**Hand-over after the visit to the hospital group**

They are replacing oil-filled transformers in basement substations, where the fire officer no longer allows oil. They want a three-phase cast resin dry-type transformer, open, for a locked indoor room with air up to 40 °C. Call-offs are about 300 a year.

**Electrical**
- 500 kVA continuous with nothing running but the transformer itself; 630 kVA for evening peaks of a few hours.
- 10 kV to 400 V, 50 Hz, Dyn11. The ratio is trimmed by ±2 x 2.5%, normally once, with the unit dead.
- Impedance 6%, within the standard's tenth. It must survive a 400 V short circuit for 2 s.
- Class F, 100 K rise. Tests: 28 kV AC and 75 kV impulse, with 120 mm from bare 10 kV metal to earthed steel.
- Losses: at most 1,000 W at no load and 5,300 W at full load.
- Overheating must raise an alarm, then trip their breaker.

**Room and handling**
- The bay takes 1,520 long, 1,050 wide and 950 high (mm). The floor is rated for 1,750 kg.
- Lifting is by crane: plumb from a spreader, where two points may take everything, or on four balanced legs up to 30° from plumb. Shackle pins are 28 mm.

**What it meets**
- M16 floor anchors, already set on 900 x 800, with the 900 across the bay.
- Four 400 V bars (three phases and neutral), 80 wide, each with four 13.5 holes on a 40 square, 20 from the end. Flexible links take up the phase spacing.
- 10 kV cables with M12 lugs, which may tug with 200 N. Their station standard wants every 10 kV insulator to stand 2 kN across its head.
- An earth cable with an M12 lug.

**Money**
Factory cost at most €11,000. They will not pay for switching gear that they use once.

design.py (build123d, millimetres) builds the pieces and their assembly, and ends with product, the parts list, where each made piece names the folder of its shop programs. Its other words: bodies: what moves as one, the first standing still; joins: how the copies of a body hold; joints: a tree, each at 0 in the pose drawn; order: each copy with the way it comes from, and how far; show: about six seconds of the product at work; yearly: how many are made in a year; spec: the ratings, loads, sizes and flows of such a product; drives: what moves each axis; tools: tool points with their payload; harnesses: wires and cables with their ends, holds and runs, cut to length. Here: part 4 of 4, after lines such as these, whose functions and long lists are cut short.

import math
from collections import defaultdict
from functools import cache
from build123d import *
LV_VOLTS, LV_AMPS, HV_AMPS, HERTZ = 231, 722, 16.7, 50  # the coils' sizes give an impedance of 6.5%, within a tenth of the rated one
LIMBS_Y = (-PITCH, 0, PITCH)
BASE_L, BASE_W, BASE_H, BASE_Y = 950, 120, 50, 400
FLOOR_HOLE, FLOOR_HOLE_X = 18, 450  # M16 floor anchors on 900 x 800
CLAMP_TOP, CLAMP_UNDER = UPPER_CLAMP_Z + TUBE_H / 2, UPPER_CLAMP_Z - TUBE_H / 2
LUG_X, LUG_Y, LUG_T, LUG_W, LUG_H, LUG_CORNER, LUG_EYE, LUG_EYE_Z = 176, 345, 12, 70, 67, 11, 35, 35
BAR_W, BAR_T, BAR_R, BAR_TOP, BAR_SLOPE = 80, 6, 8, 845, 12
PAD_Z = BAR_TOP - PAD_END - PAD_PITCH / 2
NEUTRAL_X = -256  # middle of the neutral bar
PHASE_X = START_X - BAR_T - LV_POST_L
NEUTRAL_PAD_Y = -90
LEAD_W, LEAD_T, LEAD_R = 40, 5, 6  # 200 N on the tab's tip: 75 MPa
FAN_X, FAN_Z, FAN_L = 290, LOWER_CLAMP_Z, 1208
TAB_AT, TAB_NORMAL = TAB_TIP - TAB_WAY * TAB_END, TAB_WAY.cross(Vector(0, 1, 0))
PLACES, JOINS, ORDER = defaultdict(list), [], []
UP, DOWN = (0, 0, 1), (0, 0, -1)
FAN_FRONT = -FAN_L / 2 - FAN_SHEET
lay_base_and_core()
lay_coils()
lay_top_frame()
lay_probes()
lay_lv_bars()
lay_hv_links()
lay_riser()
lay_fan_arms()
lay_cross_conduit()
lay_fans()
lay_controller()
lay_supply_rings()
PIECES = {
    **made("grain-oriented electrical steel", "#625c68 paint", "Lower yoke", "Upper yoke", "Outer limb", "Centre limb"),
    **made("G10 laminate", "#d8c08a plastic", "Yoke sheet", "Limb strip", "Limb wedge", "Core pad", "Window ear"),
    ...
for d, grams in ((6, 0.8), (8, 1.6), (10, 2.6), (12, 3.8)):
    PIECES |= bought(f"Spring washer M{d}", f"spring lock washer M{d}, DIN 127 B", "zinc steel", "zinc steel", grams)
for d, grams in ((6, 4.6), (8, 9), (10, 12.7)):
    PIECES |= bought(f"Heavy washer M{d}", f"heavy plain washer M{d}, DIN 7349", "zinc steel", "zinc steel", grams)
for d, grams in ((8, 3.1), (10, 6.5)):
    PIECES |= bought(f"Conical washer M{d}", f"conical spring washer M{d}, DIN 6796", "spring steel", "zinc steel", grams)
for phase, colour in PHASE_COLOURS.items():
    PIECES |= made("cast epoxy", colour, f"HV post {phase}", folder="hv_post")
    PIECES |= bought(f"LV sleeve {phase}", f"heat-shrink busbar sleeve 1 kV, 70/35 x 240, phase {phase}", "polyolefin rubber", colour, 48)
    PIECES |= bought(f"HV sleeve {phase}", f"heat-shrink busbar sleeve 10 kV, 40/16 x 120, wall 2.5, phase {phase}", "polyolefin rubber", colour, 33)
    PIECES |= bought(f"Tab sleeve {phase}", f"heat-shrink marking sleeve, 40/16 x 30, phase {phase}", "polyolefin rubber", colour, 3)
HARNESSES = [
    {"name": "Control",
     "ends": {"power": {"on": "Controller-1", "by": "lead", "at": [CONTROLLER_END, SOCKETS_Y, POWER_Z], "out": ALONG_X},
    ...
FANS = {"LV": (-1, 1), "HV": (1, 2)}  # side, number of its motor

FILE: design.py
product = {
    "name": "Cast resin dry-type transformer, 500 kVA, 10 / 0.4 kV",
    "yearly": 300,
    "pieces": PIECES,
    "bodies": {"frame": [], **{f"{label} impeller": [f"{label} fan impeller-1", f"Fan motor shaft-{n}"] for label, (_, n) in FANS.items()}},
    "joins": JOINS,
    "joints": [{"name": f"{label} fan", "type": "hinge", "on": "frame", "moves": f"{label} impeller", "at": [side * FAN_X, FAN_FRONT, FAN_Z],
                "axis": [0, side, 0]} for label, (side, _) in FANS.items()],
    "drives": [{"joint": f"{label} fan", "by": [f"Fan motor-{n}", f"Fan motor shaft-{n}"], "rated": 0.25, "peak": 0.4, "speed": 8400, "brake": False}
               for label, (_, n) in FANS.items()],
    "order": ORDER,
    "harnesses": HARNESSES,
    "show": [{"move": {"LV fan": 1440, "HV fan": 1440}, "seconds": 6, "steady": True}],
    "spec": {
        "size": [BASE_L, 1370, CLAMP_TOP + LUG_H],
        "grams": 1550000,
        "volts": 10000, "bil_kv": 75,  # HV side
        "amps": LV_AMPS, "ka": 12,  # LV side
        "hz": HERTZ, "watts_lost": 5700, "cooling": "AN/AF",
        "ip": 0,  # open, for a locked room or an enclosure
        "mates": [*([f"LV phase bar-{n}", "bar end 80", [PHASE_X - BAR_T / 2, y, PAD_Z], [-1, 0, 0]] for n, y in enumerate(LIMBS_Y, 1)),
                  *([f"HV lead-{n}", "lug M12", list(TAB_AT + (0, y, 0) + TAB_NORMAL * LEAD_T / 2), list(TAB_NORMAL)] for n, y in enumerate(LIMBS_Y, 1)),
                  ["Neutral bar-1", "bar end 80", [NEUTRAL_X - BAR_T / 2, NEUTRAL_PAD_Y, PAD_Z], [-1, 0, 0]],  # a tee with a bar end's holes
                  ["Earth bolt-1", "stud M12"],
                  *([f"Base beam-{n}", f"holes {2 * FLOOR_HOLE_X}"] for n in (1, 2))],
        "swap": {"pull": UP, "grip": "Lifting lug-1", "release": "floor anchors and terminal bolts", "live": False, "tools": True},
        # Hung plumb from a spreader, two of the four lugs may carry all of it.
        "loads": [{"on": "Lifting lug-1", "newtons": 7600, "way": UP, "at": [-LUG_X, -LUG_Y, CLAMP_TOP + LUG_EYE_Z + LUG_EYE / 2]}],
    },
}
